**Kick-off: automatic carton packing line**

Small bottling firms still pack by hand. They want one line that opens flat cartons, fills them with bottles and seals them. We expect to build 40 a year.

**Goods**
- Bottles are 85 mm in diameter and 240 mm high, six to a carton in a 2 x 3 pattern, up to 15 kg in all.
- The corrugated carton measures 270 x 190 x 250 mm. Bottom and top are closed with the 48 to 75 mm tape that buyers already stock.
- Later cartons will be 270 to 450 mm long, 150 to 400 mm wide and 150 to 400 mm high. The line should be reset for them by hand. Parts that fit one bottle or carton may be exchanged.

**Work**
- Six cartons a minute, through an eight-hour shift.
- Staff load flat cartons and stand bottles on the line by hand. The line must hold two minutes' stock of bottles, so that the loader can step away.
- Sealed cartons leave at 630 mm, the height of the buyers' tables.

**Site**
- A dry indoor hall. The line gets 11 x 4 m of floor and 2.5 m of height, and may weigh 2,000 kg.
- There is no crane. The heavy units must roll into place.
- Supply is 380 V three-phase, 220 V single-phase sockets and air at 0.6 MPa. The running line may draw 3.7 kW.
- An emergency stop at any working place must stop the whole line.

**Our shop**
We are a sheet-metal and tube-welding shop with ordinary machine tools. Two limits matter. Our press brake can't close a deep, narrow U, and large welded frames leave the jig without machining, so they aren't true. At this volume there is no money for dies or moulds.

**Design reasoning**

**What ten seconds a carton means**

Six cartons a minute gives every station 10 s. It also means 36 bottles a minute, so two minutes' stock is 72 bottles. At 15 kg a carton, one bottle weighs up to 2.5 kg, or 24.5 N.

**Where the bottles come in**

A straight row of erector, feed conveyor, packer, outfeed, sealer and run-out table takes 2.10 + 1.29 + 1.44 + 0.78 + 1.77 + 0.72 = 8.1 m. That fits, but the bottles still need a way in. Even in two lanes, 72 bottles take 36 x 85 = 3.06 m. A bottle belt square to the row must begin beside the 0.41 m wide carton conveyor. With a 0.79 m lane chute it needs 0.41 + 3.06 + 0.79 = 4.26 m of the 4 m we have, before any room for loading. So the belt must run along the line, where the erector would stand.

I therefore bend the carton path into a Z. The erector stands 1,220 mm in front of the sealer's centre line, a cross conveyor takes its cartons into the packer, and the bottle belt runs behind the erector. The price is an aisle of only about 0.5 m behind the erector, where its tape roll is changed.

The belt's top is at 1,098 mm. The head then lifts the bottles only 75 mm, which clears the 1,160 mm lane stop by 13 mm. With the belt at carton level, each cycle would need 2 x 462 mm more travel, or 1.5 s at 0.6 m/s.

Bottles arrive in single file. A gate pinches the row and lets six go at a time, and a chute swings between the lanes while its mouth is clear. Each lane is 3.96 m long and has room for 46 bottles, or seven whole groups. The drum motor pulls 1,300 N. A belt filled end to end carries about 113 bottles, or 2,770 N, so the friction of bottles on belt and belt on bed may add up to 0.47. I expect about 1,050 N, still to be tested.

**The packer's two axes**

The head must travel 552 mm sideways and 537 mm down into the carton. One way is a fixed crossbeam with a vertical ram. With 180 mm of guides right above the raised head at 1,500 mm, the ram would end at 1,500 + 180 + 537 = 2,217 mm, which still fits the hall. But the traverse would then carry the lift's 6.5 kg servo as well. I lift the whole beam instead, which keeps that servo on the frame and the cabinet at 2.2 m.

I estimate 55 kg for the moving beam and head. With 15 kg of bottles that is 687 N. On a ball screw of 20 mm lead at 90% efficiency this takes 687 x 0.02 / (2π x 0.9) = 2.4 N m, half of the 1.5 kW servo's 4.8 N m. A ball screw runs back under load, so the servo has an 8 N m spring-applied brake. The screw stands 34 mm from the middle of the head's 552 mm travel.

The traverse carries no weight along its axis, so a toothed belt without a brake will do. Moving 27 kg at 1.6 m/s² takes 43 N, and the 750 W servo with its 10:1 reducer gives 700 N. It is generous.

Our welded frames aren't true enough for profile rails. Each lift rail lies in a milled aluminium bed, which is set on jack screws against the post. The beam's shoes are faced after welding. Both traverse rails share one bed, milled in one set-up. But that bed and the erector's cup rail bed are screwed straight to welded tubes, which would bend them. Both need shims at their screws, set to a dial gauge.

Six inflatable grippers hold 60 N each against 24.5 N. Their valve is normally open and has a check valve, so they keep their hold when current or air fails.

**Getting six bottles past the flaps**

Inside the carton, the bottles have 3.5 mm to spare on each long side. Guides bring the carton to within 2 mm of the head's line, and a plate stops it. A frame with eight fingers of 0.46 mm spring steel then comes down, holds the flaps out and leads the bottles in. Frame and head plate fit this carton and bottle, and are exchanged for others.

**Opening and closing card**

Blanks slide down a 25 degree magazine, pushed by a plate that slides under its own weight, so the magazine needs no drive. Four suction cups draw a blank 160 mm clear of the stack before its short panel meets a curved rail and swings square. Four air-driven folders close the bottom, short flaps first. The side belts ramp to a halt while the long flaps fold, then carry the carton over the tape head.

At the sealer, a fixed shoe folds the leading top flap, because the carton runs into it. The trailing flap would only drag past a fixed shoe, so an air-driven kicker beats it down. Its foot is 0.45 m from the pivot and swings 90 degrees in 0.4 s, or about 1.8 m/s, against 0.3 m/s for the carton. Bent rods fold the sides. Tape goes on above, and a second strip goes on below.

Width is set by right-and-left-hand Tr20x4 screws and height by a plain Tr20x4 screw in each post, all tied in pairs by chain. Their 4 degree thread locks itself. The sealer's head is first set for a carton 165 mm high; 250 mm is 21 turns away.

The driven conveyors have rollers every 72 mm, which keeps two under a carton 150 mm wide.

**Making forty a year**

Without dies, nearly everything is laser-cut and bent sheet or sawn tube, mostly in S235 or DC01 and powder coated. The mass limit keeps the frame tubes to walls of 2.5 to 3.2 mm. Most of our own parts that touch cartons or bottles are bare 304. Hangers, sliders and bearing blocks are milled from 6061; shafts are turned from C45.

I save jigs by repeating parts. The packer's four corner posts are alike, its door lintel turned over is the doors' sill, and one drilling pattern serves all four edge strips of the bottle belt. The yellow nose over the kicker is a deep U, so its far cheek is welded on.

Rails, screws, motors, cylinders, tape heads, conveyor rollers and controls are bought.

**Wires, air and access**

The packer's electrics sit behind a partition in a rear bay with its own doors. Energy chains serve lift and traverse, and a conduit loop serves the sealer's head. Four stop buttons lie in series through all three safety relays. Any of them cuts every motor and vents the cylinders.

Frames are welded and coated first. In the packer, rail beds and rails come before the beam, then the screw, its lower support and motor, then the head, and after it the roof. The bottle belt, conveyors, sealer, run-out table and erector follow in that order, then the packer's doors, and last the wires and hoses. A rear hatch reaches the packer's inlets, and a switched door reaches the erector's tape.

**Check against the brief**

- **Rate:** met by calculation at the packer, to be tested. The moves add up to 7.4 s. If the transfer starts together with the outfeed pusher, the next carton arrives 0.9 s late, which makes 8.3 s, or 7.2 a minute. For the erector it isn't shown: the moves of its cups, folders, pusher and belts must still be added up against the 10 s.
- **Eight-hour shift:** to be tested. The lift's steady load is half its rating.
- **15 kg:** met at grippers and lift; the full bottle belt is to be tested. If it takes more than 1,300 N, it needs a slicker belt or a stronger drum motor.
- **Stock:** met, at least 84 bottles in the lanes, 2.3 minutes.
- **Carton, bottles and tape:** met by size; folding and taping are to be tested.
- **Later cartons:** missed. The sealer takes 150 to 500 mm in width and height, and the erector's belts take 150 to 400 mm. The erector's folders and opening rail set only to 250 to 285 mm long and 150 to 270 mm wide. Its top plate also limits height plus half the width to 545 mm. Larger cartons need new erector tooling, taller ones need a higher funnel, and the cross conveyor has only 420 mm between its guides. The full range needs that conveyor 450 + 4 - 420 = 34 mm wider, and a top plate that rises 400 + 200 - 545 = 55 mm further. The packer's lift, funnel and carton openings must be worked out anew together: upright flaps reach 630 + 600 = 1,230 mm, but the front opening ends at 1,095 mm and the bottles pass at 1,173 mm. A taller cabinet alone won't do: the raised funnel stands 140 mm above today's 95 mm flaps and would stand 140 + 105 = 245 mm above 200 mm ones, so lifting the bottles over it takes 1,230 + 245 - 1,173 = 302 mm, and the hall has only 300 mm left.
- **Outlet height:** met, 630 mm.
- **Space:** met with the doors shut, about 9.83 x 3.61 x 2.20 m of the 11 x 4 x 2.5 m. Missed for service: with the packer's rear doors open at 90 degrees, the line is about 4.2 m deep. These doors must fold in half, which makes it 3.61 + 0.30 = 3.91 m.
- **Mass:** met by estimate, 1,750 kg of the 2,000 kg; to be weighed.
- **No crane:** met by estimate. The packer's four castors bear 10,000 N against about 6,400 N; the usual rule for uneven floors counts only three, which still bear 7,500 N. Sealer and erector also roll. The bottle belt has no castors, and comes in two lengths that go on a trolley.
- **Supply:** the voltages and air pressure are met. The 3.7 kW is to be tested: the motor ratings add up to 3.94 kW, though the lift and traverse work well below theirs. Those are shaft ratings, so the draw must be worked out with motor losses and the 24 V supplies. The traverse servo is the first to shrink.
- **Emergency stop:** met in the circuit at the erector, bottle belt, packer and sealer; stopping times are to be tested. Missed at the run-out table, which has no button of its own and whose end is 1.7 m from the sealer's. The table needs a fifth button in the same loop. Missed also in the aisle where the erector's tape is changed, more than 4 m from the bottle belt's button: it needs a sixth, beside the tape door.

Guarding remains a weak spot. The erector has guard panes at the rear and right only, because its front is open for loading. The reach to the cup carriage, which pushes with 480 N, needs a risk assessment before delivery. So do the packer's two carton openings, which leave the load station within reach, and the sealer's kicker, which swings down in the open and needs a switched guard. The erector's front needs switched panes, and a tunnel over the magazine for the blanks. The packer needs tunnels at both carton openings and the bottle opening, the front one covering the transfer too; all their lengths must be worked out from an arm's reach.

I haven't put any of these changes into the model that follows. The two stop buttons, the shims, the guards and the folding doors hold up its release. So do the changes for later cartons, apart from parts that may be exchanged.

design.py (build123d, millimetres) builds the pieces and their assembly, and ends with product, the parts list, where each made piece names the folder of its shop programs. Part 1 of 7:

FILE: design.py
"""Automatic carton packing line: carton erector, servo packer and flap-folding sealer, joined by conveyors."""

import functools
import math
from contextlib import contextmanager
from typing import NamedTuple

from build123d import *


# ---------------------------------------------------------------- the line
BED = 630  # top of all carton beds
OUT_Y, IN_Y, LOAD_X = 270, -950, 410  # centre lines: sealer, erector, cross conveyor
SEALER, ERECTOR = Pos(-1510, OUT_Y, 0), Pos(1440, IN_Y, 0)
CARTON_L, CARTON_W, CARTON_H = 270, 190, 250
BOTTLE_D, BOTTLE_H, LANE_MID = 85, 240, 46  # the line is tooled for 2 x 3 such bottles, in lanes this far off its middle

# Stock: sheet with its inside bend radius; tubes as width, height, wall
LEAF, SKIN, SS, T3, T5, T6, T10, T13, T19 = 0.46, 1.52, 2.66, 3.42, 4.76, 6.35, 9.53, 12.7, 19.05
BEND_R = {LEAF: 2, SKIN: 1.6, SS: 3.2, T3: 4, T5: 5.6}
SQ38, SQ50 = 38.1, 50.8
TUBE38, TUBE50 = (SQ38, SQ38, 2.5), (SQ50, SQ50, 3.2)

STEEL, SHEET, STAINLESS, ALU, SHAFT = "mild steel S235", "steel DC01", "stainless steel 304", "aluminium 6061-T6", "steel C45"
SECTION, PANE, RUBBER, STRIP, ACETAL, SPRING = "aluminium 6063-T6", "PC", "rubber NBR", "HDPE", "acetal (POM)", "stainless spring steel 301"
GREY, WHITE, YELLOW, DARK = "#bdbdbb paint", "#d3d6d9 paint", "#e0a416 paint", "#33363b paint"
BLACK, BARE, ANODISED, ZINC = "black plastic", "stainless steel", "aluminium", "zinc steel"

PITCH = {4: 0.7, 5: 0.8, 6: 1, 8: 1.25, 10: 1.5, 12: 1.75, 16: 2}
CLEARANCE = {4: 4.5, 5: 5.5, 6: 6.6, 8: 9, 10: 11, 12: 13.5, 16: 17.5}
NUT_HOLE, SQUARE_HOLE, KEY_HOLE = {6: 9, 8: 11}, 6.7, 13  # for rivet nuts, coach bolts, and a screw with its key
X, Y, Z = Vector(1, 0, 0), Vector(0, 1, 0), Vector(0, 0, 1)
BOTH, CUT = (-1, 1), Mode.SUBTRACT
HERE, ABOUT = Location(), Rot(0, 0, 180)


# ---------------------------------------------------------------- sketches and features
def outline(*corners):
    """A polygon; a third number rounds that corner."""
    with BuildSketch() as sketch:
        Polygon(*[c[:2] for c in corners], align=None)
        for c in corners:
            if len(c) > 2:
                fillet(sketch.vertices().sort_by_distance((c[0], c[1], 0))[0], c[2])
    return sketch.sketch


def rect(u0, u1, v0, v1, r=0):
    with BuildSketch() as sketch:
        with Locations(((u0 + u1) / 2, (v0 + v1) / 2)):
            if r:
                RectangleRounded(abs(u1 - u0), abs(v1 - v0), r)
            else:
                Rectangle(abs(u1 - u0), abs(v1 - v0))
    return sketch.sketch


def folded(line, t, hand=1, radius=None):
    """The section of a folded sheet: one face along the line, the metal to its left (to its right for hand = -1)."""
    r, points = radius or BEND_R[t], [Vector(*p) for p in line]
    ways = [(b - a).normalized() for a, b in zip(points, points[1:])]
    near, far = [], []
    for p, before, after in zip(points, [ways[0], *ways], [*ways, ways[-1]]):
        q = p + Z.cross(before + after) * (hand * t / (1 + before.dot(after)))
        turn = before.cross(after).Z * hand
        radii = ((), ()) if abs(turn) < 1e-9 else ((r + t,), (r,)) if turn > 0 else ((r,), (r + t,))
        near.append((p.X, p.Y, *radii[0]))
        far.append((q.X, q.Y, *radii[1]))
    return outline(*near, *far[::-1])


def wrap(wheels, grow=0):
    """The area that a taut belt encloses; wheels are (u, v, radius), counterclockwise, the radius negative for one on its back."""
    touches = []
    for (u, v, r), (p, q, s) in zip(wheels, [*wheels[1:], wheels[0]]):
        a = math.atan2(q - v, p - u) - math.acos((r - s) / math.hypot(p - u, q - v))
        touches.append(a)
    rim = lambda w, a: (w[0] + (w[2] + grow) * math.cos(a), w[1] + (w[2] + grow) * math.sin(a))
    with BuildSketch() as sketch:
        with BuildLine():
            for k, wheel in enumerate(wheels):
                on, off = touches[k - 1], touches[k]
                arc = (off - on) % math.copysign(math.tau, wheel[2])
                ThreePointArc(rim(wheel, on), rim(wheel, on + arc / 2), rim(wheel, off))
                Line(rim(wheel, off), rim(wheels[(k + 1) % len(wheels)], off))
        make_face()
    return sketch.sketch


def prism(axis, sketch, start, end, mode=Mode.ADD):
    """Extrudes along X a sketch in (y, z), along Y one in (x, z), along Z one in (x, y)."""
    plane = Plane.YZ.offset(start) if axis == X else Plane.XZ.offset(-start) if axis == Y else Plane.XY.offset(start)
    extrude(plane * sketch, amount=end - start, dir=axis, mode=mode)


def block(x0, x1, y0, y1, z0, z1, mode=Mode.ADD):
    with Locations(((x0 + x1) / 2, (y0 + y1) / 2, (z0 + z1) / 2)):
        Box(abs(x1 - x0), abs(y1 - y0), abs(z1 - z0), mode=mode)


def rounds(axis, d, start, end, *centres, mode=Mode.ADD):
    with BuildSketch() as sketch:
        with Locations(*(centres or [(0, 0)])):
            Circle(d / 2)
    prism(axis, sketch.sketch, start, end, mode)


def bores(axis, d, start, end, *centres):
    rounds(axis, d, start, end, *centres, mode=CUT)


def tube(axis, section, start, end, u=0, v=0):
    w, h, wall = section
    with BuildSketch() as sketch:
        with Locations((u, v)):
            RectangleRounded(w, h, 1.5 * wall)
            RectangleRounded(w - 2 * wall, h - 2 * wall, 0.5 * wall, mode=CUT)
    prism(axis, sketch.sketch, start, end)


def turned(*profile, mode=Mode.ADD):
    """Revolves (radius, z) corners about Z."""
    revolve(Plane.XZ * outline(*profile), Axis.Z, mode=mode)


def band(axis, wheels, thickness, start, end):
    prism(axis, wrap(wheels, thickness), start, end)
    prism(axis, wrap(wheels), start, end, CUT)


def pan(w, h, depth, t=SKIN):
    """A tray in the XZ plane from the origin, its face at y = 0 and its four flanges toward +Y."""
    edge = BEND_R[t] + t
    prism(Z, folded([(0, depth), (0, 0), (w, 0), (w, depth)], t), edge, h - edge)
    prism(X, folded([(depth, h), (0, h), (0, 0), (depth, 0)], t), edge, w - edge)


def facing(point, way):
    """The place at a point whose Z is that way."""
    return Location(Plane(point, z_dir=way))


def turn(place, way):
    return Vector((Rot(*place.orientation) * Pos(way)).position)


class Screws(NamedTuple):
    """A pattern of screws: the size, the way they are driven, and where their heads bear."""
    size: str
    way: Vector
    points: list
    grip: float = 0  # what they clamp, where they end in nuts

    @property
    def piece(self):
        return self.size.replace(" ", " bolt " if self.size.startswith("Coach") else " screw ")

    @property
    def d(self):
        return int(self.size.split("M")[-1].split("x")[0])

    @property
    def length(self):
        return int(self.size.split("x")[-1])

    @property
    def places(self):
        return [facing(p, -self.way) for p in self.points]

    def at(self, place):
        return self._replace(way=turn(place, self.way), points=[tuple((place * Pos(p)).position) for p in self.points])

    def threads(self, grip):
        """As a bought part lists them, beyond a grip."""
        ends = lambda p: {"from": list(Vector(p) + self.way * grip), "to": list(Vector(p) + self.way * (self.length + 2 * PITCH[self.d]))}
        return [{"male": False, "d": self.d, "pitch": PITCH[self.d], **ends(p)} for p in self.points]


def mirror_y(s):
    return s._replace(way=Vector(s.way.X, -s.way.Y, s.way.Z), points=[(x, -y, z) for x, y, z in s.points])


def cleared(*patterns):
    for s in patterns:
        with Locations(*s.places):
            Cylinder(CLEARANCE[s.d] / 2, s.length, align=(Align.CENTER, Align.CENTER, Align.MAX), mode=CUT)


def nutted(*patterns):
    """A wall thinner than the screw takes a rivet nut."""
    for s in patterns:
        with Locations(*s.places):
            Cylinder(NUT_HOLE[s.d] / 2, s.length, align=(Align.CENTER, Align.CENTER, Align.MAX), mode=CUT)


def squared(*patterns):
    for s in patterns:
        with Locations(*s.places):
            Box(SQUARE_HOLE, SQUARE_HOLE, s.length, align=(Align.CENTER, Align.CENTER, Align.MAX), mode=CUT)


def reached(*patterns):
    """The screws clamp one wall of a tube, and pass through the other."""
    cleared(*patterns)
    for s in patterns:
        with Locations(*s.places):
            Cylinder(KEY_HOLE / 2, SQ50, align=(Align.CENTER, Align.CENTER, Align.MIN), mode=CUT)


@functools.cache
def tapped_hole(d, length):
    """Thread for two pitches past the screw's tip, then two of core hole and the drill's point."""
    core, full = round(d - PITCH[d] + 0.01, 1) / 2, length + 2 * PITCH[d]
    deep = full + 2 * PITCH[d]
    with BuildPart() as hole:
        turned((0, 0), (0, -deep - 0.6 * core), (core, -deep), (core, -full), (d / 2, -full), (d / 2, 0))
    return hole.part


def tapped(*patterns):
    for s in patterns:
        hole = tapped_hole(s.d, s.length)
        with Locations(*s.places):
            add(hole, mode=CUT)


def male(d, start, end, pitch=None):
    return {"male": True, "d": d, "pitch": pitch or PITCH[d], "from": list(start), "to": list(end)}


def female(d, start, end, pitch=None):
    return {**male(d, start, end, pitch), "male": False}


# ---------------------------------------------------------------- list of pieces
PIECES, MAKERS = {}, {}


def listed(entry):
    def enter(maker):
        folder = maker.__name__.removeprefix("make_")
        name = folder.replace("_", " ").capitalize()
        PIECES[name], MAKERS[name] = entry if "bought" in entry else {"folder": folder, **entry}, functools.cache(maker)
        return maker
    return enter


def made(material, finish, **words):
    return listed({"material": material, "finish": finish, **words})


def bought(what, finish, grams=None, **words):
    return listed({"bought": what, "finish": finish, **({"grams": grams} if grams else {}), **words})


# ---------------------------------------------------------------- standard parts
HEADS = {"Cap": {4: (7, 4, 3), 5: (8.5, 5, 4), 6: (10, 6, 5), 8: (13, 8, 6), 10: (16, 10, 8)},
         "Button": {5: (9.5, 2.75, 3), 6: (10.5, 3.3, 4), 8: (14, 4.4, 5)}, "Set": {6: (6, 0, 3)}}  # across, high, key
STANDARDS = {"Cap": "ISO4762", "Button": "ISO7380", "Set": "ISO4026", "Hex": "ISO4017"}


def socket_screw(kind, d, length):
    across, high, key = HEADS[kind][d]
    head = {"Cap": [(across / 2, 0), (across / 2, 0.9 * high), (0.45 * across, high)],
            "Button": [(across / 2, 0), (across / 2, 0.15 * high), (0.4 * across, 0.6 * high), (0.6 * key, high)], "Set": []}[kind]
    with BuildPart() as screw:
        turned((0, -length), (d / 2 - 0.6, -length), (d / 2, 0.6 - length), (d / 2, 0), *head, (0, high))
        with BuildSketch(Plane.XY.offset(high)):
            RegularPolygon(key / 2, 6, major_radius=False)
        extrude(amount=-0.55 * (high or 4), mode=CUT)
    return screw.part


def hex_screw(d, length):
    """Threaded up to its head."""
    flats, high = {6: (10, 4), 8: (13, 5.3)}[d]
    with BuildPart() as screw:
        hex_nut(d, flats, high)
        turned((0, -length), (d / 2 - 0.6, -length), (d / 2, 0.6 - length), (d / 2, high), (0, high))
    return screw.part


def screws(size, way, *points, grip=0):
    """size reads "Cap M8x20", "Button M6x12", "Hex M6x16" or "Set M6x8". All are set with medium thread lock."""
    pattern, (kind, thread) = Screws(size, way, list(points), grip), size.split()
    PIECES.setdefault(pattern.piece, {"bought": f"{STANDARDS[kind]} {thread}"})
    MAKERS.setdefault(pattern.piece, functools.cache(lambda: hex_screw(pattern.d, pattern.length) if kind == "Hex" else socket_screw(kind, pattern.d, pattern.length)))
    return pattern


def coach_bolt(length):
    with BuildPart() as bolt:
        turned((0, -length), (2.4, -length), (3, 0.6 - length), (3, 0), (7.1, 0), (7.1, 0.6), (5, 2.4), (2.4, 3.4), (0, 3.6))
        block(-3.2, 3.2, -3.2, 3.2, -2.4, 0)
    return bolt.part


def bolts(length, way, *points, grip):
    """Coach bolts M6 with nylon-insert nuts, which are tightened from the nuts' side alone."""
    pattern = Screws(f"Coach M6x{length}", way, list(points), grip)
    PIECES.setdefault(pattern.piece, {"bought": f"coach bolt ISO 8678 M6x{length}, short square neck", "finish": ZINC, "threads": [male(6, (0, 0, -3), (0, 0, -length))]})
    MAKERS.setdefault(pattern.piece, functools.cache(lambda: coach_bolt(length)))
    return pattern


def from_behind(s, grip):
    """The same holes, bolted from the other side."""
    return bolts(20, -s.way, *[tuple(Vector(p) + s.way * grip) for p in s.points], grip=grip)


def hex_nut(d, flats, high):
    corner = 0.577 * flats
    with BuildSketch() as hexagon:
        RegularPolygon(flats / 2, 6, major_radius=False)
        Circle(d / 2, mode=CUT)
    prism(Z, hexagon.sketch, 0, high)
    turned((0, 0), (flats / 2 - 0.1, 0), (corner + 0.1, 0.1 * d), (corner + 0.1, high - 0.1 * d), (flats / 2 - 0.1, high), (0, high), mode=Mode.INTERSECT)


@bought("ISO7040 M6", ZINC)
def make_nylon_insert_nut():
    with BuildPart() as nut:
        hex_nut(6, 10, 5.2)
        turned((3, 5.2), (4.7, 5.2), (4, 7), (3, 7))
    return nut.part


RIVET_NUTS, NUT_L = {6: "Rivet nut", 8: "Large rivet nut"}, {6: 10, 8: 12.5}


def rivet_nut(d):
    # Flush with its wall at z = 0, and drawn without the bulge that setting raises behind the wall
    r, low = d / 2, -NUT_L[d]
    turned((r + 0.1, 0), (NUT_HOLE[d] / 2, 0), (NUT_HOLE[d] / 2, low), (r, low), (r, low + d), (r + 0.1, low + d))


def rivet_nut_of(d):
    return bought(f"rivet nut M{d}, stainless, flush head", BARE, threads=[female(d, (0, 0, d - NUT_L[d]), (0, 0, -NUT_L[d]))])


@rivet_nut_of(6)
def make_rivet_nut():
    with BuildPart() as nut:
        rivet_nut(6)
    return nut.part


@rivet_nut_of(8)
def make_large_rivet_nut():
    with BuildPart() as nut:
        rivet_nut(8)
    return nut.part


PRESS = 0.04
BEARING_SEAT, NUT_SEAT = 31.98, 31.96  # bored to press fits
BUSHING_L, BUSHING_SEAT = 37, 28.02  # H7: a bushing slides in, keeps its play on the shaft, and is held by retaining compound


@bought("BEARING 6002", "steel")
def make_bearing_outer_ring():
    # Bearings, bushings and nuts inside the beds and posts have catalogue sizes
    with BuildPart() as ring:
        rounds(Z, 32, 0, 9)
        bores(Z, 20.5, 0, 9)
    return ring.part


@bought("BEARING 6002", "steel")
def make_bearing_inner_ring():
    with BuildPart() as ring:
        rounds(Z, 20.4, 0, 9)
        bores(Z, 15, 0, 9)
    return ring.part


FLANGE_T, FLANGE_H, FLANGE_EAR = 6.5, 17, 26.5


def flange_bolts(wall=T3):
    return bolts(20, Z, *[(s * FLANGE_EAR, 0, -wall) for s in BOTH], grip=wall + FLANGE_T)


@bought("flange bearing unit KFL002", ZINC, 70)
def make_flange_bearing():
    with BuildPart() as housing:
        prism(Z, wrap([(-FLANGE_EAR, 0, 7), (0, -5, 14), (FLANGE_EAR, 0, 7), (0, 5, 14)]), 0, FLANGE_T)
        rounds(Z, 38, 0, 12)
        bores(Z, 22.1, 0, 12)
        bores(Z, 7, 0, FLANGE_T, (-FLANGE_EAR, 0), (FLANGE_EAR, 0))
    return housing.part


@bought("flange bearing unit KFL002", "steel", 25)
def make_flange_bearing_ring():
    with BuildPart() as ring:
        turned((7.5, 2), (11, 2), (11, 12.1), (12, 12.1), (12, FLANGE_H), (7.5, FLANGE_H))
    return ring.part


@bought("graphite-bronze plain bush 16 x 28 x 37, in the sizes of LM16UU", "bronze", 120)
def make_plain_bush():
    with BuildPart() as bush:
        rounds(Z, 28, 0, BUSHING_L)
        bores(Z, 16.06, 0, BUSHING_L)
    return bush.part


@bought("ball bushing LM16UU", "steel", 70)
def make_ball_bushing():
    with BuildPart() as bushing:
        rounds(Z, 28, 0, BUSHING_L)
        bores(Z, 16.04, 0, BUSHING_L)
    return bushing.part


SET_L = 8
COLLAR_SET_SCREW = screws("Set M6x8", -X, (8 + SET_L, 0, 5))


@bought("set collar 16 mm", "blackened steel", 38, threads=[female(6, (15, 0, 5), (8, 0, 5))])
def make_stop_collar():
    with BuildPart() as collar:
        rounds(Z, 30, 0, 10)
        bores(Z, 16, 0, 10)
        bores(X, 6, 0, 16, (0, 5))
    return collar.part


LEAD, LEAD_SCREW = 4, "lead screw Tr20x4 with bronze nut, ends machined"


@bought(LEAD_SCREW, "bronze", 200)
def make_lead_nut():
    with BuildPart() as nut:
        turned((10.05, -8), (19, -8), (19, 0), (16, 0), (16, 36), (10.05, 36))
    return nut.part


def lead_screw(start, end, foot, head):
    """Threaded from start to end, with keyed 15 mm journals out to foot and head."""
    # The thread is drawn plain
    turned((0, foot), (7, foot), (7.5, foot + 0.5), (7.5, start), (10, start), (10, end), (7.5, end), (7.5, head - 0.5), (7, head), (0, head))
    block(4.5, 8, -2.5, 2.5, foot, start, CUT)
    block(4.5, 8, -2.5, 2.5, end, head, CUT)


def keyed_bore(start, end, d=15, tight=PRESS):
    # The key is a loose piece, drawn in one with its hub
    bores(Z, d - tight, start, end)
    block(d / 2 - 2.9, d / 2 + 1, -2.45, 2.45, start, end)


# Chain ISO 606 06B-1 on 12 teeth: its width over the pins, and its height outside the pitch line
SPROCKET_R, SPROCKET_W, TEETH, TOOTH_W, CHAIN_W, CHAIN_T = 18.4, 9, 12, 5.3, 13.5, 4.1


def sprocket(start=0):
    """The hub stays 2 mm inside the chain's plates."""
    low = start + (SPROCKET_W - TOOTH_W) / 2
    rounds(Z, 24, start, start + SPROCKET_W)
    rounds(Z, 2 * SPROCKET_R, low, low + TOOTH_W)
    bores(Z, 6.4, low, low + TOOTH_W, *PolarLocations(SPROCKET_R, TEETH, 180 / TEETH).local_locations)


@bought("sprocket 06B, 12 teeth, keyed bore 15", "blackened steel", 40)
def make_sprocket():
    with BuildPart() as wheel:
        sprocket()
        keyed_bore(0, SPROCKET_W)
    return wheel.part


def roller_chain(axis, wheels, start=0):
    # Roller chains are drawn as taut bands, without their links
    low = start + (SPROCKET_W - CHAIN_W) / 2
    band(axis, wheels, CHAIN_T, low, low + CHAIN_W)


def chain(span):
    roller_chain(Z, [(0, 0, SPROCKET_R), (span, 0, SPROCKET_R)])


FOOT_H = 60  # floor to the frame that a foot screws into


@bought("levelling foot M16, 80 mm pad", "#3a3a3c plastic", 330, threads=[male(16, (0, 0, 32), (0, 0, 115))])
def make_foot():
    with BuildPart() as foot:
        turned((0, 0), (40, 0), (40, 8), (14, 26), (14, 32), (8, 32), (8, 115), (0, 115))
    return foot.part


FOOT_NUT_H = 14.8


@bought("ISO4032 M16", ZINC)
def make_foot_nut():
    with BuildPart() as nut:
        hex_nut(16, 24, FOOT_NUT_H)
    return nut.part


CASTOR_H, LOW_CASTOR_H = 140, 80


def castor_fork(wheel, high):
    """Swivel with an M16 stem; the wheel trails toward -X."""
    r, trail = wheel / 2, 0.3 * wheel
    prism(Y, outline((26, high - 10), (-30, high - 10), (-trail - 12, r - 10, 8), (-trail + 12, r - 10, 8), (26, high - 26)), -21, 21)
    block(-80, 80, -18, 18, 0, wheel + 2, CUT)
    rounds(Y, 10, -24, 24, (-trail, r))
    rounds(Z, 26, high - 10, high)
    rounds(Z, 16, high, high + 20)
    prism(Y, outline((-22, high - 11), (-r - 28, high - 22), (-r - 28, high - 17), (-22, high - 6)), -14, 14)  # brake pedal


def castor_wheel(wheel):
    with Locations(Pos(-0.3 * wheel, 0, wheel / 2) * Rot(90, 0, 0)):
        Cylinder(wheel / 2, 32)
        Cylinder(5.05, 32, mode=CUT)


@bought("braked swivel castor 100 mm, M16 stem", ZINC, 520, threads=[male(16, (0, 0, CASTOR_H), (0, 0, CASTOR_H + 20))])
def make_castor():
    with BuildPart() as fork:
        castor_fork(100, CASTOR_H)
    return fork.part


@bought("braked swivel castor 100 mm, M16 stem", "#23262e rubber", 280)
def make_castor_wheel():
    with BuildPart() as wheel:
        castor_wheel(100)
        fillet(wheel.edges().filter_by(GeomType.CIRCLE).sort_by(SortBy.RADIUS)[-2:], 8)
    return wheel.part


LOW_CASTOR = "braked swivel castor 65 mm, M16 stem, polyamide wheel, bears 2500 N"


@bought(LOW_CASTOR, ZINC, 280, threads=[male(16, (0, 0, LOW_CASTOR_H), (0, 0, LOW_CASTOR_H + 20))])
def make_low_castor():
    with BuildPart() as fork:
        castor_fork(65, LOW_CASTOR_H)
    return fork.part


@bought(LOW_CASTOR, "#23262e plastic", 160)
def make_low_castor_wheel():
    with BuildPart() as wheel:
        castor_wheel(65)
        fillet(wheel.edges().filter_by(GeomType.CIRCLE).sort_by(SortBy.RADIUS)[-2:], 8)
    return wheel.part


@made(STEEL, GREY)
def make_foot_plate():
    with BuildPart() as plate:
        prism(Z, rect(-SQ50 / 2, SQ50 / 2, -SQ50 / 2, SQ50 / 2, 5), 0, T10)
        bores(Z, 16, 0, T10)
    return plate.part


# Rollers lie along Z: a tube on sealed bearings, and a 12 mm axle
AXLE = 12


def roller_tube(d, start, end):
    turned((6.05, start), (d / 2 - 1, start), (d / 2, start + 1), (d / 2, end - 1), (d / 2 - 1, end), (6.05, end))


# Controls: 22 mm panel parts, the panel's face at z = 0
PANEL_HOLE, BARREL = 22.3, [male(22, (0, 0, 0), (0, 0, -22), 1)]


def operator(*cap):
    turned((0, -22), (11, -22), (11, 0), *cap)


@bought("emergency stop button 22 mm, 2 NC", "#c8242a plastic", 40, threads=BARREL)
def make_stop_button():
    with BuildPart() as button:
        operator((15, 0), (15, 12), (11, 12), (11, 18), (20, 18), (20, 30, 6), (0, 33))
    return button.part


@bought("push button 22 mm, green, 1 NO", "#178a58 plastic", 20, threads=BARREL)
def make_green_button():
    with BuildPart() as button:
        operator((15, 0), (15, 11), (12, 11), (12, 14), (0, 14))
    return button.part


@bought("push button 22 mm, red, 1 NC", "#a3222c plastic", 20, threads=BARREL)
def make_red_button():
    with BuildPart() as button:
        operator((15, 0), (15, 11), (12, 11), (12, 14), (0, 14))
    return button.part


@bought("load isolator 25 A, 3 poles", "#eeb11c plastic", 60, threads=BARREL)
def make_isolator():
    with BuildPart() as plate:
        prism(Z, rect(-32, 32, -32, 32, 6), 0, 12)
        rounds(Z, 22, -22, 0)
    return plate.part


@bought("load isolator 25 A, 3 poles", "#d8362c plastic", 25)
def make_isolator_knob():
    with BuildPart() as knob:
        rounds(Z, 54, 12, 22)
        prism(Z, rect(-26, 26, -6, 6, 4), 22, 36)
    return knob.part


@bought("contact block with M22 fixing nut, screw terminals", BLACK, 45, threads=[female(22, (0, 0, -SKIN), (0, 0, -22), 1)])
def make_contact_block():
    with BuildPart() as contacts:
        rounds(Z, 29, -22, -SKIN)
        block(-15, 15, -20, 20, -52, -23)
        rounds(Z, 26, -23, -22)
        bores(Z, 22, -22.5, 0)
    return contacts.part


GLAND_HOLE, SMALL_GLAND_HOLE, GLAND_GREY = 25.3, 16.5, "#3a3a3c plastic"
LARGE, TWIN, SMALL = "Gland", "Twin gland", "Small gland"
M25 = [male(25, (0, 0, 0), (0, 0, -10), 1.5)]


def inlet_body(r):
    turned((0, -10), (12.5, -10), (12.5, 0), (17, 0), (17, 5), (r, 5), (r, 22), (r - 3, 22), (r - 3, 6), (0, 6))


@bought("mains inlet plug 380 V 16 A, three phases and earth, M25", "#3a3a3c plastic", 45, threads=M25)
def make_three_phase_inlet():
    with BuildPart() as inlet:
        inlet_body(15)
    return inlet.part


@bought("mains inlet plug 220 V 16 A, live, neutral and earth, M25", "#2f4f9c plastic", 35, threads=M25)
def make_mains_inlet():
    """Smaller, so that the packer's lead can't be put on it."""
    with BuildPart() as inlet:
        inlet_body(12)
    return inlet.part


@bought("bulkhead air coupling, 10 mm hose, M25", ZINC, 60, threads=M25)
def make_air_inlet():
    with BuildPart() as inlet:
        turned((4, -10), (12.5, -10), (12.5, 0), (16, 0), (16, 6), (6, 6), (6, 24), (4, 24))
    return inlet.part


def gland_body(thread, bore):
    r = thread / 2
    turned((bore / 2, -10), (r, -10), (r, 0), (r + 1.5, 0), (r + 1.5, 18), (r - 1.5, 24), (bore / 2, 24))
    with BuildSketch() as hexagon:
        RegularPolygon(r + 2.5, 6, major_radius=False)
        Circle(bore / 2, mode=CUT)
    prism(Z, hexagon.sketch, 0, 5)


def gland_nut(thread):
    with BuildSketch() as hexagon:
        RegularPolygon(thread / 2 + 3.5, 6, major_radius=False)
        Circle(thread / 2, mode=CUT)
    prism(Z, hexagon.sketch, -8, -SKIN)


@bought("cable gland M25", GLAND_GREY, 12, threads=M25)
def make_gland():
    with BuildPart() as gland:
        gland_body(25, 18)
    return gland.part


@bought("two-cable gland for 2 x 5 to 8 mm, thread 25 x 1.5", GLAND_GREY, 12, threads=M25)
def make_twin_gland():
    with BuildPart() as gland:
        gland_body(25, 18)
    return gland.part


@bought("cable gland M16", GLAND_GREY, 6, threads=[male(16, (0, 0, 0), (0, 0, -10), 1.5)])
def make_small_gland():
    with BuildPart() as gland:
        gland_body(16, 10.6)
    return gland.part


@bought("lock nut M25 x 1.5", GLAND_GREY, 4, threads=[female(25, (0, 0, -SKIN), (0, 0, -8), 1.5)])
def make_gland_nut():
    with BuildPart() as nut:
        gland_nut(25)
    return nut.part


@bought("lock nut M16 x 1.5", GLAND_GREY, 2, threads=[female(16, (0, 0, -SKIN), (0, 0, -8), 1.5)])
def make_small_gland_nut():
    with BuildPart() as nut:
        gland_nut(16)
    return nut.part


def gland_holes(ports, start, end, drop=0):
    """Along Y; a port is x, z and its gland."""
    for x, z, piece in ports:
        bores(Y, SMALL_GLAND_HOLE if piece == SMALL else GLAND_HOLE, start, end, (x, z - drop))


# DIN modules stand on a rail that runs along X, its back at y = 0 and its face toward -Y
RAIL_L = 303


@bought("DIN rail TS35 x 7.5", ZINC, 95)
def make_din_rail():
    # The contents of the cabinets follow from the drives and the supply
    with BuildPart() as rail:
        prism(X, outline((0, -13.5), (0, 13.5), (-6.5, 13.5), (-6.5, 17.5), (-7.5, 17.5), (-7.5, 12.5), (-1, 12.5), (-1, -12.5), (-7.5, -12.5),
                         (-7.5, -17.5), (-6.5, -17.5), (-6.5, -13.5)), 0, RAIL_L)
    return rail.part


def din_module(w, h, depth):
    """A case with terminal steps and a clip for rail TS35."""
    prism(X, outline((-4, -h / 2), (-4, h / 2), (-0.65 * depth, h / 2), (-0.65 * depth, 0.28 * h), (-depth, 0.28 * h), (-depth, -0.28 * h),
                     (-0.65 * depth, -0.28 * h), (-0.65 * depth, -h / 2)), 0, w)
    block(0, w, -7.5, 0, -17.5, 17.5, CUT)


@bought("circuit breaker 3 poles 16 A, DIN rail clip", "#e4e4e0 plastic", 340)
def make_breaker():
    with BuildPart() as case:
        din_module(54, 82, 76)
    return case.part


@bought("contactor 9 A with overload relay, 24 V coil, DIN rail clip", "#55585c plastic", 480)
def make_contactor():
    with BuildPart() as case:
        din_module(45, 110, 86)
    return case.part


@bought("power supply 24 V 5 A, DIN rail clip", ANODISED, 600)
def make_power_supply():
    with BuildPart() as case:
        din_module(55, 110, 90)
    return case.part


@bought("safety relay 24 V, two channels, DIN rail clip", "#e8c020 plastic", 200)
def make_safety_relay():
    with BuildPart() as case:
        din_module(23, 100, 90)
    return case.part


@bought("terminal strip 4 mm2 with earth terminals, DIN rail clip", "#8c9096 plastic", 160)
def make_terminal_strip():
    with BuildPart() as case:
        din_module(70, 56, 48)
    return case.part


@bought("PLC 24 V, 36 inputs, 24 outputs, two pulse axes, DIN rail clip", "#3c3f45 plastic", 650)
def make_plc():
    with BuildPart() as case:
        din_module(150, 90, 86)
    return case.part


@bought("frequency inverter 220 V 0.75 kW, single-phase output 4.3 A for capacitor motors, DIN rail clip", "#6c7078 plastic", 800)
def make_belt_inverter():
    with BuildPart() as module:
        din_module(60, 155, 130)
    return module.part


# An earth stud stands on z = 0, its lug toward +X
LUG_L, LUG_Z = 20, 5


def earth_place(x, y, z):
    """On a wall that faces -Y, its lug upward."""
    return Location(Plane((x, y, z), x_dir=Z, z_dir=-Y))


@bought("weld stud ISO 13918 M6 x 12, coppered, for the earth wire", "copper", 3, material=STEEL, threads=[male(6, (0, 0, 1), (0, 0, 12))])
def make_earth_stud():
    with BuildPart() as stud:
        turned((0, 0), (3.8, 0), (3.8, 1), (3, 1), (3, 11.4), (2.4, 12), (0, 12))
    return stud.part


@bought("insulated ring terminal M6, 4 to 6 mm2", "#d8c020 plastic", 2)
def make_earth_lug():
    with BuildPart() as lug:
        prism(Z, wrap([(0, 0, 5.5), (9, 0, 3)]), 1, 2)
        block(9, LUG_L, -3.5, 3.5, 1, LUG_Z + 3)
        bores(Z, 6.4, 1, 2)
    return lug.part


# Air parts are screwed to a wall at y = 0 and stand out toward -Y
AIR_SCREWS = screws("Button M6x16", Y, (-16, -3, 0), (16, -3, 0), grip=3)


@bought("air filter, regulator and oiler G1/4, 0.6 MPa, with dump valve", "#4a4c52 plastic", 700)
def make_air_unit():
    with BuildPart() as unit:
        block(-27, 27, -3, 0, -45, 10)
        block(-27, 27, -86, -3, -50, -18)
        rounds(Z, 34, -135, -50, (0, -24), (0, -66))
        rounds(Z, 20, -18, 18, (0, -66))
        rounds(X, 36, -44, -27, (-62, -32))
        cleared(AIR_SCREWS)
    return unit.part


def valve_body():
    block(-27, 27, -3, 0, -12, 10)
    block(-35, 35, -35, 0, -36, -12)
    block(35, 75, -30, -4, -35, -13)
    cleared(AIR_SCREWS)


@bought("solenoid valve 5/2, 24 V 3 W, G1/4", ANODISED, 220)
def make_valve():
    with BuildPart() as valve:
        valve_body()
    return valve.part


@bought("solenoid valve 3/2, normally open, 24 V 3 W, with regulator 0.25 MPa and check valve", ANODISED, 330)
def make_gripper_valve():
    """The grippers keep their hold when the current or the air is cut."""
    with BuildPart() as valve:
        valve_body()
        rounds(Y, 22, -62, -35, (-20, -24))
    return valve.part


EYE_SCREWS = screws("Button M6x16", -Z, (0, 0, 3), grip=3)


@bought("photoelectric sensor 24 V, diffuse, with timer, on its bracket", BLACK, 50)
def make_photo_eye():
    with BuildPart() as eye:
        block(-9, 30, -9, 9, 0, 3)
        block(14, 30, -9, 9, 3, 42)
        cleared(EYE_SCREWS)
    return eye.part


CHAIN_END_L, CHAIN_HALF, CHAIN_AXIS = 40, 40, 16  # to its mouth, to its side bands, and from its wall to the lines


@bought("energy chain 25 x 60, bend radius 48, with its end brackets and strain relief", BLACK, 300)
def make_energy_chain_end():
    """The chain leaves toward -Z."""
    # Between its two ends the chain is drawn as two round side bands, without its links
    with BuildPart() as end:
        block(-27, 27, -3, 0, -12, 10)
        block(-CHAIN_HALF - 8, CHAIN_HALF + 8, -2 * CHAIN_AXIS, 0, -CHAIN_END_L, -12)
        block(10 - CHAIN_HALF, CHAIN_HALF - 10, 3.5 - 2 * CHAIN_AXIS, -3.5, -CHAIN_END_L, -12, CUT)
        cleared(AIR_SCREWS)
    return end.part


class Guided(NamedTuple):
    """A compact air cylinder with two guide rods. It lies on z = 0 behind x = 0, and pushes its end plate toward +X."""
    bore: int
    stroke: int
    w: float
    h: float
    rod: float
    plate: float
    rows: tuple  # where screws pass through its body

    @property
    def name(self):
        return f"compact guided air cylinder {self.bore} x {self.stroke} with cushions and reed switches, 0.6 MPa"

    @property
    def length(self):
        return self.stroke + 36

    @property
    def face(self):
        return 1 + self.plate

    @property
    def rods(self):
        return [(s * (self.w / 2 - self.rod / 2 - 4.5), self.h / 2) for s in (-1, 0, 1)]

    @property
    def holes(self):
        return [(s * 14, self.h / 2 + 7) for s in BOTH]

    @property
    def threads(self):
        return [female(5, (self.face, *p), (1, *p)) for p in self.holes]

    @property
    def fixing(self):
        return screws("Cap M5x50", -Z, *[(x, s * (self.bore / 2 + 5), self.h) for x in self.rows for s in BOTH])

    def plate_screws(self, size, grip):
        return screws(size, -X, *[(self.face + grip, *p) for p in self.holes])


def guided_body(g):
    prism(X, rect(-g.w / 2, g.w / 2, 0, g.h, 2), -g.length, 0)
    bores(X, g.rod + 0.1, 5 - g.length, 0, *g.rods)
    cleared(g.fixing)


def guided_rods(g):
    prism(X, rect(1 - g.w / 2, g.w / 2 - 1, 2, g.h - 2, 2), 1, g.face)
    rounds(X, g.rod, 6 - g.length, 1, *g.rods)
    bores(X, 5, 1, g.face, *g.holes)


# Weld-on hinge: axis along Z, the fixed half below
@bought("weld-on barrel hinge 12 x 40", DARK, 20, material=STEEL)
def make_hinge_pin_half():
    with BuildPart() as half:
        rounds(Z, 12, -20, 0)
        rounds(Z, 6, 0, 15)
        block(-8, 0, 2, 14, -20, -1)
    return half.part


@bought("weld-on barrel hinge 12 x 40", DARK, 16, material=STEEL)
def make_hinge_socket_half():
    with BuildPart() as half:
        rounds(Z, 12, 0, 20)
        block(-8, 0, -11, -2, 1, 20)
        bores(Z, 6.1, 0, 16)
    return half.part


# ---------------------------------------------------------------- side drives, shared by sealer and erector
CHEEK = 345  # half the width over the side plates that carry screws and posts
INNER = CHEEK - T3
SCREW_Z, GUIDE_Z, TIE_Z = 555, 495, 480
PULLEY_R, BELT_T, BELT_Z = 40, 4, (667, 739)
DRIVE_Y = CARTON_W / 2 + BELT_T + PULLEY_R
CHANNEL_Z, COVER_Z, SHOULDER_Z = 658, 744, 578
HANGER_T, MOTOR_OFF = 37, 78  # the drive pulley lies this far before the first hanger

HANGER_SCREWS = screws("Cap M6x16", -Z, (0, -9, CHANNEL_Z), (0, 9, CHANNEL_Z))
MOTOR_PLATE_SCREWS = screws("Button M6x16", -Z, *[(-24, y, SHOULDER_Z + T5) for y in (-11, 11)])
BELT_MOTOR_SCREWS = screws("Button M6x16", -Z, *[(x * 37, y * 37, SHOULDER_Z + T5) for x in BOTH for y in BOTH])
DRIVE_BEARING = Pos(0, 0, CHANNEL_Z - T3) * Rot(180, 0, 0)
SOCKET_SET_SCREW, PULLEY_SET_SCREW = [screws("Set M6x8", Y, (0, -6.5 - SET_L, z)) for z in (602, 702)]
SLIDE_Z, FLANGE_R, CROWN, IDLER_TRAVEL, LUG_X = CHANNEL_Z - T3 - T13, PULLEY_R + 3, 0.5, (-6, 12), 47
ENTRY_X, ENTRY_HALF = 14, 20  # past the idler, channel and cover narrow to this, so that a carton meets the belt's round nose first
STUD_SCREW, TENSION_SCREW = screws("Button M8x30", Z, (0, 0, SLIDE_Z)), screws("Button M6x30", -X, (LUG_X, 12, SLIDE_Z + T13 / 2))
GUIDE_SCREW = screws("Button M8x16", Y, (0, -CHEEK, GUIDE_Z))
WIDTH_BEARING = Pos(0, -INNER, SCREW_Z) * Rot(-90, 0, 90)


@made(ALU, ANODISED)
def make_hanger():
    """Carries a side drive up between the rollers, on a lead nut and a plain bush"""
    top = CHANNEL_Z - T3
    with BuildPart() as hanger:
        prism(Y, outline((-30, 472, 4), (30, 472, 4), (30, SHOULDER_Z), (11, SHOULDER_Z, 6.5), (11, top), (-11, top),
                         (-11, SHOULDER_Z, 6.5), (-30, SHOULDER_Z)), -HANGER_T / 2, HANGER_T / 2)
        bores(Y, NUT_SEAT, -20, 20, (0, SCREW_Z))
        bores(Y, BUSHING_SEAT, -20, 20, (0, GUIDE_Z))
        tapped(HANGER_SCREWS, MOTOR_PLATE_SCREWS)
    return hanger.part


@made(STEEL, GREY)
def make_belt_motor_plate():
    # Each belt has a gearmotor of its own under the bed
    with BuildPart() as plate:
        prism(Z, rect(-45, MOTOR_OFF - 17.5, -45, 45, 4), SHOULDER_Z, SHOULDER_Z + T5)
        bores(Z, 34, SHOULDER_Z, SHOULDER_Z + T5)
        cleared(BELT_MOTOR_SCREWS, MOTOR_PLATE_SCREWS.at(Pos(MOTOR_OFF, 0, 0)))
    return plate.part


BELT_MOTOR = "AC geared motor 220 V 180 W, 20:1, 70 rpm, 90 mm frame, single-phase, run capacitor in its terminal box"


@bought(BELT_MOTOR, DARK, 4600, threads=BELT_MOTOR_SCREWS.threads(T5))
def make_belt_motor():
    with BuildPart() as motor:
        prism(Z, rect(-45, 45, -45, 45, 6), SHOULDER_Z - 75, SHOULDER_Z)
        rounds(Z, 88, SHOULDER_Z - 225, SHOULDER_Z - 75)
        block(-25, 25, 30, 62, SHOULDER_Z - 190, SHOULDER_Z - 130)  # terminal box
        bores(Z, 15.1, SHOULDER_Z - 30, SHOULDER_Z)
        tapped(BELT_MOTOR_SCREWS)
    return motor.part


@bought(BELT_MOTOR, "steel", 90)
def make_belt_motor_shaft():
    with BuildPart() as shaft:
        rounds(Z, 15, SHOULDER_Z - 29.9, SHOULDER_Z + 34)
        block(-8, 8, -8, -6.5, SHOULDER_Z + 8, SHOULDER_Z + 34, CUT)
    return shaft.part


@made(SHAFT, "blackened steel")
def make_drive_shaft():
    """Its socket takes the gearmotor's 15 mm shaft"""
    neck = CHANNEL_Z - T3 - FLANGE_H
    with BuildPart() as shaft:
        turned((7.5, 588), (13, 588), (13.5, 588.5), (13.5, 626), (11, 628.5), (11, neck), (7.5, neck), (7.5, 739), (7, 740), (0, 740), (0, 616), (7.5, 616))
        block(-8, 8, -8, -6.5, 692, 712, CUT)
        bores(Y, 6, -14, -6, (0, 602))
    return shaft.part


def pulley_drum():
    """The crown keeps the running belt in the middle, and the flange carries it when it is slack."""
    edge, ledge = PULLEY_R - CROWN, BELT_Z[0] - 0.3
    turned((0, 664), (FLANGE_R, 664), (FLANGE_R, ledge), (edge, ledge), (PULLEY_R, 690), (PULLEY_R, 715), (edge, 739), (edge - 1, 740), (0, 740))


@made(ALU, ANODISED)
def make_drive_pulley():
    # Both pulleys lie under the yellow cover
    with BuildPart() as pulley:
        pulley_drum()
        turned((0, 664), (8, 664), (7.5, 664.5), (7.5, 740), (0, 740), mode=CUT)
        bores(Y, 6, -20, -6, (0, 702))
        bores(Y, 8.5, -41, -20, (0, 702))
    return pulley.part


@made(ALU, ANODISED)
def make_idler_pulley():
    with BuildPart() as pulley:
        pulley_drum()
        r = BEARING_SEAT / 2
        turned((0, 664), (r + 0.5, 664), (r, 664.5), (r, 673), (13, 673), (13, 731), (r, 731), (r, 739.5), (r + 0.5, 740), (0, 740), mode=CUT)
    return pulley.part


@made(SHAFT, "blackened steel")
def make_idler_stud():
    with BuildPart() as stud:
        turned((0, CHANNEL_Z), (18, CHANNEL_Z), (18, 663), (10, 663), (10, 664), (7.5, 664), (7.5, 741), (7, 742), (0, 742))
        tapped(STUD_SCREW)
    return stud.part


@made(STEEL, ZINC)
def make_idler_slide():
    """Clamps the channel against the stud's foot over its whole width; a screw draws it outward"""
    with BuildPart() as slide:
        prism(Z, rect(-42, 28, -30, 30, 3), SLIDE_Z, SLIDE_Z + T13)
        cleared(STUD_SCREW)
        tapped(TENSION_SCREW.at(Pos(-IDLER_TRAVEL[1], 0, 0)))
    return slide.part


@made(STEEL, GREY)
def make_tension_lug():
    with BuildPart() as lug:
        block(LUG_X - T6, LUG_X, -ENTRY_HALF, ENTRY_HALF, 636, CHANNEL_Z - T3)
        cleared(TENSION_SCREW)
    return lug.part


def cover_screws(span, side):
    return screws("Button M6x16", -Z, *[(x, -side * 23.5, COVER_Z + SS) for x in (150, span - 150)], grip=SS)


def drive_channel(span, hangers):
    prism(X, folded([(38, 636), (38, CHANNEL_Z), (-38, CHANNEL_Z), (-38, 636)], T3), -50, span + 50)
    for s in BOTH:
        prism(Z, outline((span + ENTRY_X, s * PULLEY_R), (span + ENTRY_X, s * 30), (span + 50, s * ENTRY_HALF), (span + 50, s * PULLEY_R)), BED, 660, CUT)
    bores(Z, 18, 650, 660)
    prism(Z, rect(span + IDLER_TRAVEL[0] - 4.5, span + IDLER_TRAVEL[1] + 4.5, -4.5, 4.5, 4.4), 650, 660, CUT)  # the idler slides here to tension the belt
    cleared(*[HANGER_SCREWS.at(Pos(x, 0, 0)) for x in hangers])
    squared(flange_bolts().at(DRIVE_BEARING))


def belt_backing(span):
    """Drawn for the near drive, where the carton lies toward +Y."""
    prism(X, folded([(16, CHANNEL_Z), (PULLEY_R - 0.5, CHANNEL_Z), (PULLEY_R - 0.5, COVER_Z), (14.5, COVER_Z)], T3), 45, span - 45)
    nutted(cover_screws(span, -1))


def side_belt(span):
    band(Z, [(0, 0, PULLEY_R), (span, 0, PULLEY_R)], BELT_T, *BELT_Z)


@bought(LEAD_SCREW, "blackened steel", 1500)
def make_width_screw():
    """Right-hand and left-hand thread."""
    # Two screws, tied by a chain, move both side drives about the centre line
    with BuildPart() as screw:
        lead_screw(FLANGE_H - INNER, INNER - FLANGE_H - 9, 1 - INNER, INNER - 1)
    return screw.part


@bought(LEAD_SCREW, "blackened steel", 1560)
def make_crank_screw():
    with BuildPart() as screw:
        lead_screw(FLANGE_H - INNER, INNER - FLANGE_H - 9, -CHEEK - 22, INNER - 1)
    return screw.part


@bought("crank handle 110 mm, keyed bore 15", BLACK, 140)
def make_crank():
    with BuildPart() as crank:
        prism(Z, wrap([(0, 0, 17), (110, 0, 10)]), 8, 22)
        rounds(Z, 34, 0, 8)
        rounds(Z, 20, 22, 75, (110, 0))
        keyed_bore(0, 22)
    return crank.part


@bought("wave spring washer 17 x 30, 60 N at its working height", "blackened steel", 1)
def make_wave_washer():
    # Drawn flat, without its waves
    with BuildPart() as washer:
        rounds(Z, 30, 0, 0.5)
        bores(Z, 17, 0, 0.5)
    return washer.part


@bought("hardened guide shaft 16 h6, ends tapped M8", "chrome", 1070, threads=GUIDE_SCREW.threads(T3) + GUIDE_SCREW.at(ABOUT).threads(T3))
def make_width_guide():
    with BuildPart() as shaft:
        rounds(Y, 16, -INNER, INNER, (0, GUIDE_Z))
        tapped(GUIDE_SCREW, GUIDE_SCREW.at(ABOUT))
    return shaft.part


TIE_SCREW, TIE_X, TIE_D = screws("Button M8x16", Y, (0, -CHEEK, TIE_Z)), 150, 25.4


@made(STEEL, GREY)
def make_bed_tie():
    with BuildPart() as tie:
        rounds(Y, TIE_D, -INNER, INNER, (0, TIE_Z))
        tapped(TIE_SCREW, TIE_SCREW.at(ABOUT))
    return tie.part


def width_gear_holes(side, screws_at, ties_at):
    """What the near (side -1) or far side plate needs; the crank is on the last screw."""
    hand = HERE if side < 0 else ABOUT
    squared(*[flange_bolts().at(Pos(x, 0, 0) * hand * WIDTH_BEARING) for x in screws_at])
    cleared(*[GUIDE_SCREW.at(Pos(x, 0, 0) * hand) for x in screws_at], *[TIE_SCREW.at(Pos(x, 0, 0) * hand) for x in ties_at])
    if side < 0:
        bores(Y, 18, -CHEEK, -INNER, (screws_at[-1], SCREW_Z))


# Tape head, 378 x 108: the carton passes toward -X under z = 0
TAPE_W, TAPE_HEAD, TAPE_HUB = 54, "tape head for 48 to 75 mm tape, with sprung roller arms and knife", (-66, 340)
TAPE_ARM, TAPE_ROLLER, TAPE_KNIFE = (150, 60), (110, -32), (75, 60)  # pivots and roller at the entry; the wiping arm mirrors them
ARM_SWING, KNIFE_SWING = 44, 28  # the carton presses them this far back, behind z = 0
TAPE_SCREWS = screws("Button M6x12", Y, *[(x, -TAPE_W - T3, 38) for x in (-175, 175)])


@bought(TAPE_HEAD, "#85868e paint", 4600, threads=TAPE_SCREWS.threads(T3) + TAPE_SCREWS.at(ABOUT).threads(T3))
def make_tape_head():
    # The springs, and the link between the two arms, lie inside the unit and aren't drawn
    with BuildPart() as head:
        for y in (-TAPE_W, TAPE_W - 4):
            prism(Y, outline((-189, 2, 10), (189, 2, 10), (189, 95), (160, 128), (-150, 128), (-150, 100), (-170, 100), (-170, 122), (-189, 122)), y, y + 4)
        rounds(Y, 16, -TAPE_W, TAPE_W, (-175, 38), (175, 38), (-66, 112), (130, 108), TAPE_KNIFE, *[(s * TAPE_ARM[0], TAPE_ARM[1]) for s in BOTH])
        rounds(Y, 30, -40, 40, (130, 108))
        prism(Y, wrap([(-66, 112, 17), (*TAPE_HUB, 15)]), 30, 36)  # roll arm
        rounds(Y, 12, -28, 30, TAPE_HUB)
        tapped(TAPE_SCREWS, TAPE_SCREWS.at(ABOUT))
    return head.part


@bought(TAPE_HEAD, "#85868e paint", 200)
def make_tape_arm():
    with BuildPart() as arm:
        prism(Y, wrap([(*TAPE_ARM, 13), (*TAPE_ROLLER, 9)]), 40, 45)
        rounds(Y, 22, 4.2 - TAPE_W, TAPE_W - 4.2, TAPE_ARM)
        rounds(Y, 10, -39, 40, TAPE_ROLLER)
        bores(Y, 16.1, -TAPE_W, TAPE_W, TAPE_ARM)
    return arm.part


@bought(TAPE_HEAD, "#85868e paint", 200)
def make_tape_knife():
    with BuildPart() as knife:
        prism(Y, wrap([(*TAPE_KNIFE, 13), (8, -34, 5)]), -47, -43)
        rounds(Y, 22, 4.2 - TAPE_W, TAPE_W - 4.2, TAPE_KNIFE)
        prism(Y, outline((6, -37), (18, -23), (15, -21)), -43, 38)
        bores(Y, 16.1, -TAPE_W, TAPE_W, TAPE_KNIFE)
    return knife.part


@bought(TAPE_HEAD, BLACK, 260)
def make_tape_hub():
    """For a 76.2 mm core."""
    with BuildPart() as hub:
        rounds(Y, 76, -26, 22, TAPE_HUB)
        rounds(Y, 96, 22, 30, TAPE_HUB)
        bores(Y, 12.1, -26, 30, TAPE_HUB)
    return hub.part


@bought(TAPE_HEAD, "black rubber", 120)
def make_tape_roller():
    with BuildPart() as roller:
        rounds(Y, 40, -38, 40)
        bores(Y, 10.1, -38, 40)
    return roller.part


LOWER_HEAD = Pos(0, 0, BED) * Rot(180, 0, 0)


def pocket_holes():
    bores(Y, TIE_D + 0.4, -CHEEK, CHEEK, (-TIE_X, TIE_Z), (TIE_X, TIE_Z))
    cleared(TAPE_SCREWS.at(LOWER_HEAD), TAPE_SCREWS.at(LOWER_HEAD * ABOUT))


# ---------------------------------------------------------------- posts, shared by sealer and erector
# A post's slotted face lies at y = 0 and looks toward +Y; z runs from its foot.
POST_W, POST_D, POST_L, POST_AXIS, ROD_X = 115, 60, 1165, -30, 34
BLOCK_T, SLIDER_H, HEIGHT_TRAVEL = 19, 70, 350
LOW_BLOCK, MID_BLOCK, TOP_BLOCK = 40, 523, POST_L - BLOCK_T
SLOT_Z, SPROCKET_Z = TOP_BLOCK - SLIDER_H - HEIGHT_TRAVEL, LOW_BLOCK - 22
BLOCK_PLACES = [Pos(0, 0, LOW_BLOCK), Pos(0, 0, MID_BLOCK), Pos(0, 0, POST_L) * Rot(0, 180, 0)]
BLOCK_SCREWS = screws("Button M8x16", Y, *[(x * 44, -POST_D, BLOCK_T / 2) for x in BOTH])
POST_SCREWS = screws("Button M8x16", -Y, *[(x * 35, T3, z) for x in BOTH for z in (240, 295)], grip=T3)
POST_TIE_HALF = POST_W / 2 + T3 + 0.25  # its flanges spring in to the posts
TONGUE_SCREWS = screws("Button M8x16", -X, *[(10 + T3, 35, z) for z in (15, 55)])


def tie_screws(half, block_z):
    """Through a tie and the post's flanges into a block."""
    return [screws("Cap M6x20", X * -s, (s * half, -15, block_z + BLOCK_T / 2)) for s in BOTH]


POST_TIE_SCREWS, TOP_TIE_SCREWS = tie_screws(POST_TIE_HALF, LOW_BLOCK), tie_screws(POST_W / 2 + T3, TOP_BLOCK)

@made(STEEL, GREY)
def make_post():
    w = POST_W / 2
    with BuildPart() as post:
        prism(Z, folded([(-w, -T3), (-w, -POST_D), (w, -POST_D), (w, -T3)], T3), 0, POST_L)
        cleared(*[BLOCK_SCREWS.at(p) for p in BLOCK_PLACES], *POST_TIE_SCREWS, *TOP_TIE_SCREWS)
    return post.part


@made(STEEL, GREY)
def make_post_face():
    with BuildPart() as face:
        block(-POST_W / 2, POST_W / 2, -T3, 0, 0, POST_L)
        block(-13, 13, -T3, 0, SLOT_Z, POST_L, CUT)
        block(-28, 28, -T3, 0, 0, LOW_BLOCK - 4, CUT)
        prism(Y, rect(-9, 9, 148, 258, 8), -T3, 0, CUT)  # room for the heads on the erector's cheeks
        nutted(POST_SCREWS)
    return face.part


@made(ALU, ANODISED)
def make_post_block():
    """Seats for a bearing 6002 and a guide rod"""
    with BuildPart() as seat:
        prism(Z, rect(-53.5, 53.5, T3 - POST_D, -5, 6), 0, BLOCK_T)
        bores(Z, 25, 0, BLOCK_T, (0, POST_AXIS))
        bores(Z, BEARING_SEAT, BLOCK_T - 9, BLOCK_T, (0, POST_AXIS))
        bores(Z, 16, BLOCK_T - 10, BLOCK_T, (-ROD_X, POST_AXIS), (ROD_X, POST_AXIS))
        tapped(BLOCK_SCREWS, *tie_screws(POST_W / 2 + T3, 0))
    return seat.part


@made(ALU, ANODISED)
def make_slider():
    with BuildPart() as slider:
        prism(Z, outline((-24, -52, 5), (52, -52, 5), (52, -11, 3), (10, -11, 8.5), (10, 55, 2), (-10, 55, 2), (-10, -11, 8.5), (-24, -11, 3)), 0, SLIDER_H)
        bores(Z, NUT_SEAT, 0, SLIDER_H, (0, POST_AXIS))
        bores(Z, BUSHING_SEAT, 0, SLIDER_H, (ROD_X, POST_AXIS))
        bores(X, 8, -10, 10, *[p[1:] for p in TONGUE_SCREWS.points])
    return slider.part


@bought("hardened guide shaft 16 h6", "chrome", 980)
def make_post_rod():
    with BuildPart() as rod:
        rounds(Z, 15.98, MID_BLOCK + BLOCK_T - 10, TOP_BLOCK + 9.6, (ROD_X, POST_AXIS))
    return rod.part


@bought(LEAD_SCREW, "blackened steel", 2370)
def make_height_screw():
    # A screw in each post, tied by a chain under the bed
    with BuildPart() as screw:
        lead_screw(LOW_BLOCK + BLOCK_T, TOP_BLOCK, SPROCKET_Z - 2, POST_L - 2)
    return screw.part


@bought(LEAD_SCREW, "blackened steel", 2410)
def make_knob_screw():
    with BuildPart() as screw:
        lead_screw(LOW_BLOCK + BLOCK_T, TOP_BLOCK, SPROCKET_Z - 2, POST_L + 22)
    return screw.part


@bought("star knob 50 mm, keyed bore 15", BLACK, 45)
def make_knob():
    with BuildPart() as knob:
        turned((0, 0), (11, 0), (11, 14), (26, 17), (26, 26), (0, 26))
        bores(Z, 14, 10, 26, *[(28 * math.cos(k * math.tau / 6), 28 * math.sin(k * math.tau / 6)) for k in range(6)])
        keyed_bore(0, 22)
    return knob.part


@bought("roller chain 06B", "blackened steel", 500)
def make_height_chain():
    with BuildPart() as loop:
        chain(2 * (CHEEK - POST_AXIS))
    return loop.part


@made(STEEL, GREY)
def make_post_tie():
    """Joins the posts' feet and guards their chain."""
    w = POST_TIE_HALF
    with BuildPart() as tie:
        prism(Y, folded([(-w, 68), (-w, -8), (w, -8), (w, 68)], T3), -CHEEK - POST_D + 8, CHEEK + POST_D - 8)
        cleared(*[s.at(hand * Pos(0, -CHEEK, 0)) for s in POST_TIE_SCREWS for hand in (HERE, ABOUT)])
    return tie.part


# ---------------------------------------------------------------- swinging arms, shared by kicker and flap folders
FORK, PIN_D, PIN_HOLE = 29, 9.95, 10.2  # half the room between two cheeks
CLEVIS = 10  # half a rod clevis' width


def pin(half):
    """Along Z, headed below, with a groove for an E-clip DIN 6799 8."""
    r, groove = PIN_D / 2, half + 0.2
    turned((0, -half - 3), (7, -half - 3), (7.5, -half - 2.5), (7.5, -half), (r, -half), (r, groove), (4, groove), (4, groove + 1.1), (r, groove + 1.1),
           (r, groove + 3.5), (r - 0.5, groove + 4), (0, groove + 4))


@made(SHAFT, ZINC)
def make_pivot_pin():
    # Pins, hubs and bushes of the air-driven arms
    with BuildPart() as pivot:
        pin(FORK + T3)
    return pivot.part


@made(SHAFT, ZINC)
def make_clevis_pin():
    with BuildPart() as pivot:
        pin(CLEVIS)
    return pivot.part


@bought("DIN6799 8", "blackened steel")
def make_pin_clip():
    with BuildPart() as clip:
        rounds(Z, 16, 0, 1)
        bores(Z, 8, 0, 1)
        block(0, 9, -3.3, 3.3, 0, 1, CUT)
    return clip.part
